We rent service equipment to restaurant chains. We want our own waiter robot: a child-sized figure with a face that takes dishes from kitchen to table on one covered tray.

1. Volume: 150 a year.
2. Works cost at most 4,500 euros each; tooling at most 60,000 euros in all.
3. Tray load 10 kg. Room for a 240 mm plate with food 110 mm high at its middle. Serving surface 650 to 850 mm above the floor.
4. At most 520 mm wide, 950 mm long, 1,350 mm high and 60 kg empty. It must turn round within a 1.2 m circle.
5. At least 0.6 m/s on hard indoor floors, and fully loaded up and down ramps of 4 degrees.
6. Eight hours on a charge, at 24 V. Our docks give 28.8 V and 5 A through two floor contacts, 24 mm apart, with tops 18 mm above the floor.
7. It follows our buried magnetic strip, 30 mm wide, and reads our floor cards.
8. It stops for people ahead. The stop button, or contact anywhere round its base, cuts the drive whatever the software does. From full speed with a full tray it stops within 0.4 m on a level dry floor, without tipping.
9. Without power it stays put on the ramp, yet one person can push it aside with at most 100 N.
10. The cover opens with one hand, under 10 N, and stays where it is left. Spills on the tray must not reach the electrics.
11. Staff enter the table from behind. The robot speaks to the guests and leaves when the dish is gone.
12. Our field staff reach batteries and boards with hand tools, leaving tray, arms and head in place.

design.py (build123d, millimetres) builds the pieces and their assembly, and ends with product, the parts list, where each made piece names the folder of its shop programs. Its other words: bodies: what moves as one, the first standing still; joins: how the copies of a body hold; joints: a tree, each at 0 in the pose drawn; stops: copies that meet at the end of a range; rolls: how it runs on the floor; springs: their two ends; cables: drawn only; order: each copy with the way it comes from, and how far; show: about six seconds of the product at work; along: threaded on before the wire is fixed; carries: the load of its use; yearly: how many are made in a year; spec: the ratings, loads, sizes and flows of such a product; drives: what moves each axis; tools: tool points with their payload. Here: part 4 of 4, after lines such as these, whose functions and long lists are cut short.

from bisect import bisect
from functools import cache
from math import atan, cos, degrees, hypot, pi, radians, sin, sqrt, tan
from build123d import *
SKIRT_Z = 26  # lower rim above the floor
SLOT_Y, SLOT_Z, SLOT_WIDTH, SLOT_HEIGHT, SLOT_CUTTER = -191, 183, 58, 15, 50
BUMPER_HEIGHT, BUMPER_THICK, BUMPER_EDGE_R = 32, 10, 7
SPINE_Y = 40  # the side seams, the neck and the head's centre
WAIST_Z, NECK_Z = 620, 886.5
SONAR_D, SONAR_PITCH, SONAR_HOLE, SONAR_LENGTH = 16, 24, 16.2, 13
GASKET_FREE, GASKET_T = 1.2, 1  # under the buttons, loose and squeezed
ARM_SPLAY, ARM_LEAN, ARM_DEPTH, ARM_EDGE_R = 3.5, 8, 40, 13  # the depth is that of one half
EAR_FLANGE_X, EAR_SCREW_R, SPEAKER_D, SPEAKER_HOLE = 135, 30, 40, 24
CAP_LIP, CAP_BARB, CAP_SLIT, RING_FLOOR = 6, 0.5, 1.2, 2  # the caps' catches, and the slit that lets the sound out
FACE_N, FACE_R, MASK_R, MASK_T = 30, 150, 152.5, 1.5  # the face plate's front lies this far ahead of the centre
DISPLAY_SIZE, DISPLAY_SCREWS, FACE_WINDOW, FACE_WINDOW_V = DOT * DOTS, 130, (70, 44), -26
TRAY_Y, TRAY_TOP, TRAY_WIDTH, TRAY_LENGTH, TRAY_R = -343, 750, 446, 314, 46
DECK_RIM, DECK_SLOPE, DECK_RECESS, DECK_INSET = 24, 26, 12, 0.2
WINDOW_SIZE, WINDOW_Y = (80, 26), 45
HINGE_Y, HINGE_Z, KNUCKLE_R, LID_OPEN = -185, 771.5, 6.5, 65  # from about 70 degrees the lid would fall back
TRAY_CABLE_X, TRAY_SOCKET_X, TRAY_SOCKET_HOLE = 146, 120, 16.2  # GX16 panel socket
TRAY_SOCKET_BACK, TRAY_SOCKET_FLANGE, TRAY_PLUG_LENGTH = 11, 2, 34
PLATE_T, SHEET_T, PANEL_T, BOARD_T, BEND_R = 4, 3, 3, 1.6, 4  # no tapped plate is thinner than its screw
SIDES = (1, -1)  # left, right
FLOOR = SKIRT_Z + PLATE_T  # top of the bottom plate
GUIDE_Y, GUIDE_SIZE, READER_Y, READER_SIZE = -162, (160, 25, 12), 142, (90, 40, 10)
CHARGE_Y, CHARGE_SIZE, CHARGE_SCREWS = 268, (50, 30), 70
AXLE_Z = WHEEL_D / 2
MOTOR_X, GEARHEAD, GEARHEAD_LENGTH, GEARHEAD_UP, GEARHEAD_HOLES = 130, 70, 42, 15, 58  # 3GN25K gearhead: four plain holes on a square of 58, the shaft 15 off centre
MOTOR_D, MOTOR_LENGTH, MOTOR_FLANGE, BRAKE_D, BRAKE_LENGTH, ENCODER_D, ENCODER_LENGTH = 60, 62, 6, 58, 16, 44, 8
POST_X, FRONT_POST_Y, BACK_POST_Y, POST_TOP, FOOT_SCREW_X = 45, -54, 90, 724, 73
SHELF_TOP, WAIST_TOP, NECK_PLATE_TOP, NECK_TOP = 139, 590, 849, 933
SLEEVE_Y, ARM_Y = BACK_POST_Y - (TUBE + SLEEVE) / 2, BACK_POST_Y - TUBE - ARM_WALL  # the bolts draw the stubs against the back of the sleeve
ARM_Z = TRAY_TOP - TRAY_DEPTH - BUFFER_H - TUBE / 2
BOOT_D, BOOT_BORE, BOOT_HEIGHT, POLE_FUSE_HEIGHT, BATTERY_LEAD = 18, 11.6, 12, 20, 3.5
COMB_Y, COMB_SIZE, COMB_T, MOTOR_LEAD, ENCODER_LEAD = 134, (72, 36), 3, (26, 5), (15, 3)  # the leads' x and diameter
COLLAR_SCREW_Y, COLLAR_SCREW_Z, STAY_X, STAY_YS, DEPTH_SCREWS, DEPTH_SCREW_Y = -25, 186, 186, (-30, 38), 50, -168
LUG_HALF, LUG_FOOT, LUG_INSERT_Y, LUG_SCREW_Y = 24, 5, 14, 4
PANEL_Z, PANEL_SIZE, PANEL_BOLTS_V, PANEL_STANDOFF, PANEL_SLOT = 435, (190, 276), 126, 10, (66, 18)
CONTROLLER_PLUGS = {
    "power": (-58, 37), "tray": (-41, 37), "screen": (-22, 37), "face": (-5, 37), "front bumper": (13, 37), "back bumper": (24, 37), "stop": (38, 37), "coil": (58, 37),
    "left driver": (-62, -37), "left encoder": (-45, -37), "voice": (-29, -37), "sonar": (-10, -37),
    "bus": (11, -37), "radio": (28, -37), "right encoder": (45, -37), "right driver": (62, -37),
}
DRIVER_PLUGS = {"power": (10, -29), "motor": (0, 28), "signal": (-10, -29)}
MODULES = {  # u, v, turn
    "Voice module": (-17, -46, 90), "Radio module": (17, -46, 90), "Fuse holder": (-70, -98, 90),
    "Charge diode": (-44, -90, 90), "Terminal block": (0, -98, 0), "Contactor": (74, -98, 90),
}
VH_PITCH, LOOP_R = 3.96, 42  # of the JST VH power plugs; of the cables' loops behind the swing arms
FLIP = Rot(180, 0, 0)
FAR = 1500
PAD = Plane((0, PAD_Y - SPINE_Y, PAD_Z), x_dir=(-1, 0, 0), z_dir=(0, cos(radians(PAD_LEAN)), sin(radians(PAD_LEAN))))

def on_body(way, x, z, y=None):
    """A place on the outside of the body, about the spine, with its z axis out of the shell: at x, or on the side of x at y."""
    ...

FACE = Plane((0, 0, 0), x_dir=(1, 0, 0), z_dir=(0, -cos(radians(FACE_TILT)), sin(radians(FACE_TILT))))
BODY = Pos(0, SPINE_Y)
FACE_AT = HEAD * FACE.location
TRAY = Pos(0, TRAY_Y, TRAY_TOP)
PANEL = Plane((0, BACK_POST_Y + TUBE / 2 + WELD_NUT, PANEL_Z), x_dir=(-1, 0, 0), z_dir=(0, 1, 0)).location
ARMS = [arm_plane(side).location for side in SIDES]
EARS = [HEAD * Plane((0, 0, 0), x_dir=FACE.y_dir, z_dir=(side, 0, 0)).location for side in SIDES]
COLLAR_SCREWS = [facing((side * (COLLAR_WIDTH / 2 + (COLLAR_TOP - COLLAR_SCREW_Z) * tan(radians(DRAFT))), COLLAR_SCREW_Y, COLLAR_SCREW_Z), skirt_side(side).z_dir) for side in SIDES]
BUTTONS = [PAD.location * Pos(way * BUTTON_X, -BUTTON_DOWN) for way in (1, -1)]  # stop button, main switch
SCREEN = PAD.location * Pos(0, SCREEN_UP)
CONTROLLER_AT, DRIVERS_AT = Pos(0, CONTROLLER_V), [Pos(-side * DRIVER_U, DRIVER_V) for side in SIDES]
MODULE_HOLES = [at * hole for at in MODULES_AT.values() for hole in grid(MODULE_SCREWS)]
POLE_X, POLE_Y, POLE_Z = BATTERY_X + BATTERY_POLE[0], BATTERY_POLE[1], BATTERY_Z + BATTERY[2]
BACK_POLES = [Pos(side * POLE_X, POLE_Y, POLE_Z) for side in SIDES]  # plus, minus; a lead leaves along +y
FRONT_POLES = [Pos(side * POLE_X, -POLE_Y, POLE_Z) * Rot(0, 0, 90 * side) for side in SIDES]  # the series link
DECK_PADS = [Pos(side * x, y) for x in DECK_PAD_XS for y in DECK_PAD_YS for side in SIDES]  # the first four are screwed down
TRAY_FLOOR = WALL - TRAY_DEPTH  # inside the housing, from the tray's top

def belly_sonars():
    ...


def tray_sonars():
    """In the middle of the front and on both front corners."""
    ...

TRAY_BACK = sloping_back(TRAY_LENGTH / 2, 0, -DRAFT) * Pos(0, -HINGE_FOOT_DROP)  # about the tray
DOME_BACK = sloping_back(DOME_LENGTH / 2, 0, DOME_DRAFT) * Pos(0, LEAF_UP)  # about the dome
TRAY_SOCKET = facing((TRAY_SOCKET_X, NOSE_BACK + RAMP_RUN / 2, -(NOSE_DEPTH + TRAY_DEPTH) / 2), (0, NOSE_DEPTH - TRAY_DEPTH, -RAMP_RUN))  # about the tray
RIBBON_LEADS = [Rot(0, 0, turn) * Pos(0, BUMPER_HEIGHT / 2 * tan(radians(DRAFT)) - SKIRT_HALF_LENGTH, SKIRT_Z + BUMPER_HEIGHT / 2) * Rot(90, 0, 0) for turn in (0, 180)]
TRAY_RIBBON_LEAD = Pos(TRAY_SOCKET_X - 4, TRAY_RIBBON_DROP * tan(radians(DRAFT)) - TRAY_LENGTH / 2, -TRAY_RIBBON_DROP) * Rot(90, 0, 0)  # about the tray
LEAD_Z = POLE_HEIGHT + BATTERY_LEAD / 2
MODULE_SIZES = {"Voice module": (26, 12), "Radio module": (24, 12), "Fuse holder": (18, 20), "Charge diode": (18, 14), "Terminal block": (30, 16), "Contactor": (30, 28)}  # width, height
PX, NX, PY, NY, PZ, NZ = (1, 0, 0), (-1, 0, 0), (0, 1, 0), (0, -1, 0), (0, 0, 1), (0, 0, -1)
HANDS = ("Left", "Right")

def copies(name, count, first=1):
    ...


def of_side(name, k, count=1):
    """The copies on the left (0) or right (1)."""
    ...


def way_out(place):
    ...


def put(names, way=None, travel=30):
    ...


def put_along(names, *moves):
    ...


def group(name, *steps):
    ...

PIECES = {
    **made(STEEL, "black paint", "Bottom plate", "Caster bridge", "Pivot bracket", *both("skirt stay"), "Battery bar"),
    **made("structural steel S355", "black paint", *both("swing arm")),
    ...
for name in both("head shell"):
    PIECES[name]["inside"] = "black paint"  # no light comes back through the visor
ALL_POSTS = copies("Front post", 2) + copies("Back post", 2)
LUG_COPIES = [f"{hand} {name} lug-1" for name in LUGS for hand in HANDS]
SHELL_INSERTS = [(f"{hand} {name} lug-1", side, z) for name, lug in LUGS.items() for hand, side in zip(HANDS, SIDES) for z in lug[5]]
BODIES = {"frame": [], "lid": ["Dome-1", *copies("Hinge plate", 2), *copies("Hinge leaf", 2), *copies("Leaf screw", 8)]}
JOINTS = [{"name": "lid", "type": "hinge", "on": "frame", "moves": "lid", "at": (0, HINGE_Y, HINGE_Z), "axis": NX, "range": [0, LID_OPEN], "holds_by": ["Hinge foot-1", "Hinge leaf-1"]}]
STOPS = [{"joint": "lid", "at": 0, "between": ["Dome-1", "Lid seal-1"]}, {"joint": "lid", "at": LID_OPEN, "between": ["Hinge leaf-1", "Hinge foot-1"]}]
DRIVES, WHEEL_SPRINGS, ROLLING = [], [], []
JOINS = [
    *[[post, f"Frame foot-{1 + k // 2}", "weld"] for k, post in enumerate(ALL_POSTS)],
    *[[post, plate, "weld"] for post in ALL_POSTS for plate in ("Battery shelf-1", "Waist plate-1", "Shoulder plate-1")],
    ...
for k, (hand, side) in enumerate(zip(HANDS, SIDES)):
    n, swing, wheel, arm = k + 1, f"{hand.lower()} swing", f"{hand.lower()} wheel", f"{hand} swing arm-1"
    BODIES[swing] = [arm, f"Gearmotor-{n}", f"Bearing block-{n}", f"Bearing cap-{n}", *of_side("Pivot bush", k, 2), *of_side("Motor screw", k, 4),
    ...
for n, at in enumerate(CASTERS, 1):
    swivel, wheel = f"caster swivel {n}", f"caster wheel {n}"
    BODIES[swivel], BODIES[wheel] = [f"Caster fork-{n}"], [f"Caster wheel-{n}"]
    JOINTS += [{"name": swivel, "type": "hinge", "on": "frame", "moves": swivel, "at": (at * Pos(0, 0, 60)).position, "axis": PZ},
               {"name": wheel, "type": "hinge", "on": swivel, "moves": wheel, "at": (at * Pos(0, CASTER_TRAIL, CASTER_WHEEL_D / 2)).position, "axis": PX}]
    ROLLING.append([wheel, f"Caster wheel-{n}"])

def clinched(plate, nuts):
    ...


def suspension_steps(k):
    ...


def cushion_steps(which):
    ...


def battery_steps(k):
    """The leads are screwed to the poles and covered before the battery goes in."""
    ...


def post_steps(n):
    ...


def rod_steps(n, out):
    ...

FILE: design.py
def arm_steps(k):
    n, hand, side = k + 1, HANDS[k], SIDES[k]
    out = way_out(ARMS[k])
    return [
        group(f"{hand} arm member", put(f"{hand} arm stub-1"), put(f"Forearm tube-{n}", NY), put(f"Elbow plate-{n}", out)),
        group(f"{hand} arm", put(f"@{hand} arm member"), put(f"{hand} wrist cap-1", NY, 160), put(f"Tube plug-{n}", NY), put(f"{hand} outer arm-1", out, 60),
              put(f"Elbow ring-{n}", out), put(of_side("Elbow screw", k, 2), out), put(f"Elbow cap-{n}", out), put(of_side("Arm pillar", k, 2), -out, 80),
              put_along(f"{hand} inner arm-1", -out * ARM_DEPTH, (-side * 150, 0, 0)), put(of_side("Arm screw", k, 3), -out)),
        put(f"@{hand} arm", (side, 0, 0), 220)]


def ear_steps(k):
    n, hand, out = k + 1, HANDS[k], (PX, NX)[k]
    return [
        group(f"{hand} head half", put(f"{hand} head shell-1"), put(f"Ear ring-{n}", out), put(f"Speaker cup-{n}", (NX, PX)[k], 160), put(f"Speaker-{n}", out, 40)),
        put(f"@{hand} head half", out, 170), put(of_side("Ear screw", k, 2), out, 40), put(f"Ear cap-{n}", out)]


def shell_screw_steps(name, low=0, high=FAR, travel=14):
    return [put(f"{name}-{k + 1}", way_out(on_body(1, side, z, LUG_INSERT_Y)), travel) for k, (_, side, z) in enumerate(SHELL_INSERTS) if low < z < high]


AHEAD, PAD_OUT, LID_BACK, TRAY_OUT = FACE.z_dir, PAD.z_dir, way_out(DOME_BACK), way_out(TRAY_BACK)
# Service: the belly's back (four screws) opens the boards, the fuse and the batteries; the casters come off from below; the chassis with both
# drives drops out after four frame screws, four skirt screws and its leads; the tray lifts off after its plug and four screws.
ORDER = [
    put("Bottom plate-1"), put(copies("Bracket dowel", 4), PZ),
    *[clinched(f"Caster bridge-{k + 1}", of_side("Bridge nut", k, 4) + of_side("Caster nut", k, 4)) for k in range(4)],
    *[put(f"@{name}", PZ) for name in copies("Caster bridge", 4)], put(copies("Bridge screw", 16), NZ),
    *[put([f"Caster plate-{n}", f"Caster fork-{n}", f"Caster wheel-{n}"], NZ, 70) for n in range(1, 5)], put(copies("Caster screw", 16), NZ, 70),
    *[clinched(f"Pivot bracket-{k + 1}", of_side("Bracket nut", k, 4)) for k in (0, 1)], *[put(f"@{name}", PZ) for name in copies("Pivot bracket", 2)],
    put(copies("Bracket screw", 8), NZ), put(copies("Droop stop", 2), PZ),
    *suspension_steps(0), *suspension_steps(1),
    group("guide", put("Sensor carrier-1"), put("Guide sensor-1", NZ), put(copies("Sensor screw", 2), PZ)), put("@guide", PZ, 60),
    group("reader", put("Sensor carrier-2"), put("Card reader-1", NZ), put(copies("Sensor screw", 2, 3), PZ)), put("@reader", PZ, 60),
    put(copies("Carrier screw", 4), PZ), put("Charging block-1", PZ), put(copies("Charging screw", 2), PZ),

    group("upright frame", put("Battery shelf-1"), put(ALL_POSTS[:2], PZ, 110), *post_steps(1), *post_steps(2),
          *[clinched(f"Frame foot-{k + 1}", of_side("Frame nut", k, 2)) for k in (0, 1)], *[put(f"@{name}", NZ) for name in copies("Frame foot", 2)],
          put("Waist plate-1", PZ, 150), put("Arm sleeve-1", PZ, 50), put("Shoulder plate-1", PZ), put("Neck tube-1", PZ), put("Neck plate-1", PZ, 100), put("Neck flange-1", PZ)),
    group("frame with rods", put("@upright frame"), *rod_steps(1, NX), *rod_steps(2, PX), put(copies("Rod nut", 2, 3), NZ, 110),
          put("Cable comb-1", PY, 45), put(copies("Battery mat", 2), PZ), *cushion_steps(range(6)), put("Stop pin-1", PY), put(copies("Neck dowel", 2), PZ),
          put("Neck grommet-1", NZ, 10), put("Neck grommet-2", PZ, 10)),
    put("@frame with rods", PZ, 120), put(copies("Frame screw", 4), NZ),
    put(["Left skirt stay-1", "Right skirt stay-1"], PZ), put(copies("Stay screw", 4), PZ, 15),
    group("panel", put("Electronics panel-1"), put(copies("Board standoff", 12), NY), put(["Controller board-1", *copies("Driver board", 2)], PY), put(copies("Board screw", 12), PY),
          put([f"{name}-1" for name in (*MODULES, "Slot grommet")], PY), put(copies("Module screw", len(MODULE_HOLES)), PY)),
    put("@panel", PY), put(copies("Panel bolt", 4), PY, 40),

    group("skirt", put("Skirt-1"), put("Left trim-1", PX), put("Right trim-1", NX), put(copies("Skirt block", 2), NX), put(copies("Skirt block", 2, 3), PX),
          put(copies("Skirt insert", 4), NZ), put("Depth sensor-1", PY, 40), put(copies("Depth screw", 2), PZ)),
    put("@skirt", PZ, 920), put(copies("Skirt screw", 4), NZ), *[put(f"Collar screw-{n}", way_out(at), 12) for n, at in enumerate(COLLAR_SCREWS, 1)],
    put("Bumper switch-1", NY, 330), put("Bumper switch-2", PY, 330),
    *[group(f"bumper {n}", put(f"Bumper-{n}"), put(f"Bumper strip-{n}", inside)) for n, inside in ((1, NX), (2, PX))], put("@bumper 1", NY, 330), put("@bumper 2", PY, 330),

    group("front", put("Belly front-1"), *[put(f"Belly sonar-{n}", -way_out(at)) for n, at in enumerate(belly_sonars(), 1)], put("Chest front-1", PZ),
          put("Waist lap-1", PY), put(LUG_COPIES, PY, 60), *shell_screw_steps("Shell insert")),
    put("@front", NY, 260), put(copies("Foot lug screw", 2) + copies("Lug screw", 4), PZ, 16),
    *arm_steps(0), *arm_steps(1), put(copies("Arm bolt", 4), PY, 60),

    group("face", put("Face plate-1"), put(copies("Ear nut", 2), NX, 12), put(copies("Ear nut", 2, 3), PX, 12), put("Face mask-1", AHEAD)),
    put("@face", PZ, 60), put(copies("Neck screw", 4), PZ, 250),
    put(["Face display-1", *copies("Lit eye", 2), "Lit smile-1"], AHEAD), put(copies("Display screw", 4), -AHEAD, 60),
    group("visor", put("Visor-1"), put(copies("Visor lug", 4), -AHEAD)), put("@visor", AHEAD, 60), put(copies("Visor screw", 4), -AHEAD, 60), *ear_steps(0), *ear_steps(1),

    *battery_steps(0), *battery_steps(1),
    group("hold-down", put("Battery bar-1"), put(copies("Battery pad", 2), NZ), *cushion_steps((6, 7))), put_along("@hold-down", (0, 0, 45), (0, 60, 0), (360, 0, 0)),
    *[put_along(f"Bar nut-{n}", (0, 0, 25), (side * 65, 0, 0), (0, 250, 0)) for n, side in ((1, -1), (2, 1))],
    put("Belly back-1", PY, 200), *shell_screw_steps("Shell screw", high=WAIST_Z),
    group("back", put("Chest back-1"), put(copies("Button gasket", 2), PAD_OUT), put(["Screen-1", "Stop button-1", "Main switch-1"], PAD_OUT, 60), put(copies("Screen screw", 4), -PAD_OUT, 12), put(copies("Button nut", 2), -PAD_OUT, 50)),
    put("@back", PY, 160), *shell_screw_steps("Shell screw", low=WAIST_Z),

    group("tray", put("Tray housing-1"), put("Tray switch-1", NY, 330), *[put_along(f"Tray sonar-{n}", -way_out(at) * 18, (0, 0, 70)) for n, at in enumerate(tray_sonars(), 1)],
          put("Tray socket-1", way_out(TRAY_SOCKET), 15), put("Socket nut-1", -way_out(TRAY_SOCKET), 15),
          group("tray frame", put("Tray frame-1"), put(copies("Hinge nut", 4), -TRAY_OUT, 10), put("Dish sensor-1", PZ), put(copies("Dish screw", 2), PZ)), put("@tray frame", PZ, 40),
          put(copies("Tray buffer", 4), NZ), put(copies("Buffer nut", 4), PZ),
          group("deck", put("Deck-1"), put(copies("Deck pad", len(DECK_PADS)), NZ), put("Dish window-1", PZ), put("Lid seal-1", PZ)), put("@deck", PZ, 40), put(copies("Deck screw", 4), NZ),
          group("lid", put("Dome-1"), put(copies("Hinge plate", 2), -LID_BACK), *[put([f"Hinge leaf-{n}", f"Hinge foot-{n}"], LID_BACK) for n in (1, 2)], put(copies("Leaf screw", 8), LID_BACK)),
          put_along("@lid", (0, 5, 0), (0, 0, 50)), put(copies("Hinge screw", 4), TRAY_OUT)),
    put_along("@tray", (0, 0, 40), (0, -350, 0)), put(copies("Buffer screw", 4), NZ, 35), put("Tray plug-1", way_out(TRAY_SOCKET)),
]

def cable(d, colour, *corners, ends_on="frame"):
    """A cable through the corners of its way, bent to 3.5 diameters. Where it ends on a swing arm, its last bend is a free loop."""
    way = [Vector(corner) for corner in corners]
    through = [["frame", way[0], (way[1] - way[0]).normalized()]]
    for before, here, after in zip(way, way[1:], way[2:]):
        into, out = (here - before).normalized(), (after - here).normalized()
        loop = after is way[-1] and ends_on != "frame"
        run = (LOOP_R if loop else 3.5 * d) * tan(radians(into.get_angle(out)) / 2)
        through += [["frame", here - into * run, into], [ends_on if loop else "frame", here + out * run, out]]
    return {"d": d, "finish": f"{colour} rubber", "through": [*through, [ends_on, way[-1], out]]}


def point(place, x=0, y=0, z=0):
    return (place * Pos(x, y, z)).position


def lead(place, length, x=0, y=0):
    """A terminal, and the end of the straight that leaves it."""
    return [point(place, x, y), point(place, x, y, length)]


def off_panel(place, lane):
    """A terminal on the panel, and the corner where its cable turns into the lane at this y."""
    return lead(place, lane - place.position.Y)


def jumper(d, colour, start, end, lane):
    return cable(d, colour, *off_panel(start, lane), *reversed(off_panel(end, lane)))


def plug(name):
    return PANEL * CONTROLLER_AT * Pos(*CONTROLLER_PLUGS[name], PANEL_STANDOFF + BOARD_T)


def driver_plug(k, name, pin=0):
    return PANEL * DRIVERS_AT[k] * Pos(*DRIVER_PLUGS[name], PANEL_STANDOFF + BOARD_T) * Pos(pin * VH_PITCH / 2, 0)


def terminal(name, u, v):
    return PANEL * Pos(*MODULES[name][:2], PANEL_T + MODULE_SIZES[name][1]) * Pos(u, v)


def through_slot(start, x, lane=129):
    """From a terminal to the slot, still behind the panel."""
    return [*off_panel(start, lane), (x, lane, PANEL_Z)]


def up_behind(name, x, z, lane=129):
    """From the controller's top row up behind the waist plate."""
    return [*off_panel(plug(name), lane), (x, lane, WAIST_TOP - 20), (x, lane, z)]


def sonar_lead(place, x=0, length=14):
    return lead(place * Pos(0, 0, -SONAR_LENGTH - 7) * FLIP, length, x)


PLUS, MINUS = ([terminal("Terminal block", u, v) for u in (-12.5, -7.5, -2.5, 2.5, 7.5, 12.5)] for v in (8, -8))
POLES = [point(at, z=LEAD_Z) for at in (*BACK_POLES, *FRONT_POLES)]
BELLY, NOSE = [BODY * at for at in belly_sonars()], [TRAY * at for at in tray_sonars()]
STOP_BACK, SWITCH_BACK, SCREEN_BACK = (BODY * at * Pos(0, 0, -depth) * FLIP for at, depth in ((BUTTONS[0], 46 - GASKET_T), (BUTTONS[1], 40 - GASKET_T), (SCREEN, 18)))
FACE_SOCKET = FACE_AT * Pos(0, FACE_WINDOW_V, FACE_N - SHEET_T - 2) * FLIP
TRAY_INLET, SOCKET_Z, DISH_Z = TRAY * TRAY_SOCKET, FLOOR + 6, TRAY_TOP + TRAY_FLOOR + SHEET_T + 3.5
RIBBON_Z, RISER_Y = SKIRT_Z + BUMPER_HEIGHT / 2, BACK_POST_Y - 2  # cables rise between the back posts, behind the way of the battery bar

# Supply and wiring
# Two 12 V 22 Ah batteries, with a 30 A fuse in their series link -> 15 A fuse -> main switch -> terminal block, in 2.5 mm2. All four poles are covered.
#   24 V drives, 10.4 A peak: terminal block -> contactor -> the two driver boards, in 1.25 mm2.
#   24 V logic, 1.5 A: terminal block -> controller "power". It feeds "bus", "radio", "stop" and "coil".
#   5 V, 1.7 A of 3 A: the controller's TPS5430. It feeds "screen", "face", "voice", "sonar", both encoders, and "tray" through a 0.5 A fuse.
#   Charging, 28.8 V 5 A: charging block -> charge diode -> the fuse's outer side, and the minus rail. Off the dock the contacts are dead.
# Left and right motor and brake: four cores from its driver board (DRV8245, limited to 5 A), plug "motor".
# The board's inputs, its enable and the reading of its current: "left driver" or "right driver".
# Left and right encoder: "left encoder", "right encoder"; 6,400 edges a second each at full speed, and 0.12 mm of travel an edge.
# Stop button: "stop", in series with the contactor's coil on "coil". Bumper switches: "front bumper", "back bumper". Tray switch: two cores of "tray".
# The stop button, a pressed ribbon switch or a broken lead to one drops the contactor and, by a second way, both drivers' enable, whatever the processor does.
# Without enable or supply the brakes close. They slip at 90 N, so that staff can push a dead robot aside.
# The third core of "coil" charges the drivers before the contactor closes, and reads their rail: a welded contact is found at every start.
# Card reader, guide sensor and depth sensor: one four-core RS-485 line with its supply, from "bus". Radio module: "radio".
# Belly sonars: "sonar". Tray sonars and dish sensor: "tray", through the left arm to the plug under the tray. Screen: "screen".
# Face display: "face", through the neck. Speakers: the voice module's amplifier, through the neck.
# The harness is tied to the posts and the panel every 100 mm; the ties are left out
CABLES = [
    cable(BATTERY_LEAD, "blue", POLES[2], POLES[2] - (25, 0, 0), (0, -POLE_Y - 25, POLES[2].Z), POLES[3] + (25, 0, 0), POLES[3]),
    cable(BATTERY_LEAD, "red", POLES[0], (POLE_X, 144, POLES[0].Z), *reversed(off_panel(terminal("Fuse holder", 0, -9), 144))),
    cable(BATTERY_LEAD, "black", POLES[1], (-POLE_X, 164, POLES[1].Z), *reversed(off_panel(MINUS[4], 164))),
    cable(3.5, "red", *off_panel(terminal("Fuse holder", 0, 9), 162), (38, 162, 560), (36, 124, 620), *reversed(lead(SWITCH_BACK, 15, -4))),
    cable(3.5, "red", *off_panel(PLUS[0], 156), (22, 156, 560), (27, 124, 620), *reversed(lead(SWITCH_BACK, 15, 4))),
    cable(2.5, "red", (12, CHARGE_Y, FLOOR + 9), (12, CHARGE_Y, 60), (12, 154, 60), (12, 154, 260), *reversed(off_panel(terminal("Charge diode", 0, -9), 154))),
    jumper(2.5, "red", terminal("Charge diode", 0, 9), terminal("Fuse holder", 4, 4), 137),
    cable(2.5, "black", (-12, CHARGE_Y, FLOOR + 9), (-12, CHARGE_Y, 60), (-12, 154, 60), (-12, 154, 260), *reversed(off_panel(MINUS[2], 154))),
    jumper(2.5, "red", PLUS[1], plug("power") * Pos(VH_PITCH / 2, 0), 150),
    jumper(2.5, "black", MINUS[1], plug("power") * Pos(-VH_PITCH / 2, 0), 167),
    jumper(3.5, "red", PLUS[4], terminal("Contactor", -8, 0), 150),
    *[jumper(2.5, "red", terminal("Contactor", u, 10), driver_plug(k, "power", -1), 145) for k, u in enumerate((-8, 0))],
    *[jumper(2.5, "black", MINUS[3 * k], driver_plug(k, "power", 1), 138) for k in (0, 1)],
    jumper(3, "grey", plug("coil"), terminal("Contactor", 8, 0), 157),
    cable(3, "grey", *off_panel(plug("stop"), 134), (-32, 134, 590), *reversed(lead(STOP_BACK, 14))),
    cable(3, "grey", *off_panel(plug("screen"), 129), (12, 129, WAIST_TOP - 20), *reversed(lead(SCREEN_BACK, 24, -12))),
    jumper(4, "grey", plug("voice"), terminal("Voice module", -7, 8), 139),
    jumper(3, "grey", plug("radio"), terminal("Radio module", 0, 8), 139),
    cable(4, "grey", *off_panel(plug("bus"), 134), (-7, 134, PANEL_Z - 4), (-7, RISER_Y, PANEL_Z - 4), (-7, RISER_Y, 280), (-6, 60, 200), (-6, 60, 122), (-6, READER_Y, 122), (-6, READER_Y, SOCKET_Z)),
    cable(4, "grey", (5, READER_Y, SOCKET_Z), (5, READER_Y, 128), (5, GUIDE_Y + 30, 128), (5, GUIDE_Y, 80), (5, GUIDE_Y, SOCKET_Z)),
    cable(4, "grey", (-5, GUIDE_Y, SOCKET_Z), (-5, GUIDE_Y, 100), (-5, -125, 150), (-5, -125, SLOT_Z), (-5, DEPTH_SCREW_Y + 23, SLOT_Z)),
    cable(3, "grey", *through_slot(plug("sonar"), 0), (0, -110, PANEL_Z), *reversed(sonar_lead(BELLY[0], length=45))),
    cable(3, "grey", *up_behind("face", 0, 650), (0, SPINE_Y, 650), (0, SPINE_Y, NECK_TOP + 15), *reversed(lead(FACE_SOCKET, 35))),
    cable(4, "grey", *up_behind("tray", 19, 660, 136), (19, ARM_Y - 23, 660), (19, ARM_Y - 23, ARM_Z), (TRAY_CABLE_X, ARM_Y - 23, ARM_Z), (TRAY_CABLE_X, -275, ARM_Z),
          (TRAY_SOCKET_X, -310, ARM_Z - 35), point(TRAY_INLET, z=TRAY_PLUG_LENGTH + 22), point(TRAY_INLET, z=TRAY_PLUG_LENGTH)),
    cable(3, "grey", *lead(TRAY_INLET * Pos(0, 0, -TRAY_SOCKET_BACK) * FLIP, 12), *reversed(sonar_lead(NOSE[1], 5, 30))),
    cable(3, "grey", *sonar_lead(NOSE[1], -5), *reversed(sonar_lead(NOSE[0], 7))),
    cable(3, "grey", *sonar_lead(NOSE[0], -7), *reversed(sonar_lead(NOSE[2]))),
    cable(3, "grey", *sonar_lead(NOSE[0], length=35), (0, TRAY_Y - 55, DISH_Z), (0, TRAY_Y + WINDOW_Y - 9, DISH_Z)),
    cable(2.5, "black", *[corner - (4, 0, 0) for corner in lead(TRAY_INLET * Pos(0, 0, -TRAY_SOCKET_BACK) * FLIP, 12)],
          point(TRAY * TRAY_RIBBON_LEAD, y=-21, z=-21), point(TRAY * TRAY_RIBBON_LEAD, z=-21), point(TRAY * TRAY_RIBBON_LEAD)),
]
BUMPER_WAYS = [
    [*off_panel(plug("front bumper"), 140), (-15, 140, PANEL_Z + 3), (-15, RISER_Y, PANEL_Z + 3), (-15, RISER_Y, 280), (-13, 50, 200), (-13, 50, 124),
     (-13, GUIDE_Y + 30, 124), (0, GUIDE_Y - 70, RIBBON_Z), RIBBON_LEADS[0].position],
    [*off_panel(plug("back bumper"), 174), (0, 174, 300), (0, 154, 260), (0, 154, 90), (0, 200, RIBBON_Z), RIBBON_LEADS[1].position],
]
for x, colour in ((-0.8, "red"), (0.8, "black")):  # the two cores of each bumper switch
    CABLES += [cable(1.5, colour, *[Vector(corner) + (x, 0, 0) for corner in way]) for way in BUMPER_WAYS]
for k, (hand, side) in enumerate(zip(("left", "right"), SIDES)):
    motor_x, encoder_x, motor_z = side * MOTOR_LEAD[0], side * ENCODER_LEAD[0], AXLE_Z + GEARHEAD_UP
    tail = MOTOR_X - GEARHEAD_LENGTH - MOTOR_LENGTH
    CABLES += [
        jumper(3, "grey", plug(f"{hand} driver"), driver_plug(k, "signal"), 133),
        cable(MOTOR_LEAD[1], "black", *off_panel(driver_plug(k, "motor"), 169), (side * 45, 169, 290), (motor_x, COMB_Y, 230), (motor_x, COMB_Y, motor_z), (side * (tail + 5), MOTOR_D / 2, motor_z),
              ends_on=f"{hand} swing"),
        cable(ENCODER_LEAD[1], "grey", *through_slot(plug(f"{hand} encoder"), side * 26), (side * 26, RISER_Y, PANEL_Z), (side * 26, RISER_Y, 270), (encoder_x, COMB_Y, 190), (encoder_x, COMB_Y, motor_z),
              (side * (tail - BRAKE_LENGTH - ENCODER_LENGTH / 2), ENCODER_D / 2, motor_z), ends_on=f"{hand} swing"),
        cable(3, "grey", *sonar_lead(BELLY[0], side * 7), *reversed(sonar_lead(BELLY[1 + k]))),
    ]
    for core, colour in enumerate(("red", "black")):
        x, y, speaker = 20 - 6 * k - 3 * core, SPINE_Y + 7 - 3 * core, EARS[k] * Pos(6 * core - 3, 0, EAR_FLANGE_X + RING_FLOOR - 10) * FLIP
        CABLES.append(cable(1.5, colour, *through_slot(terminal("Voice module", 17 - x, -4), x), (x, y, PANEL_Z), (side * 7, y, WAIST_TOP), (side * 7, y, NECK_TOP + 30), *reversed(lead(speaker, 25))))

product = {
    "name": "Restaurant food delivery robot",
    "yearly": 150,
    "pieces": PIECES,
    "bodies": BODIES,
    "joins": JOINS,
    "joints": JOINTS,
    "stops": STOPS,
    "springs": WHEEL_SPRINGS,
    "drives": DRIVES,
    "rolls": {"along": NY, "wheels": ROLLING},
    "tools": [{"on": "Deck-1", "at": (0, TRAY_Y, TRAY_TOP - DECK_RECESS), "payload_kg": 10}],
    "carries": [{"on": ["Deck-1"], "newtons": 100}],
    "cables": CABLES,
    "order": ORDER,
    "show": [
        {"light": True, "seconds": 0.5},
        {"move": {"roll": 400}, "seconds": 2.4},
        {"move": {"lid": LID_OPEN}, "seconds": 1.2},
        {"move": {"lid": 0}, "seconds": 1.2},
        {"move": {"roll": 600}, "seconds": 1.7},
    ],
    "spec": {"grams": 50000, "volts": 24, "watts": 110, "run_hours": 8},
}
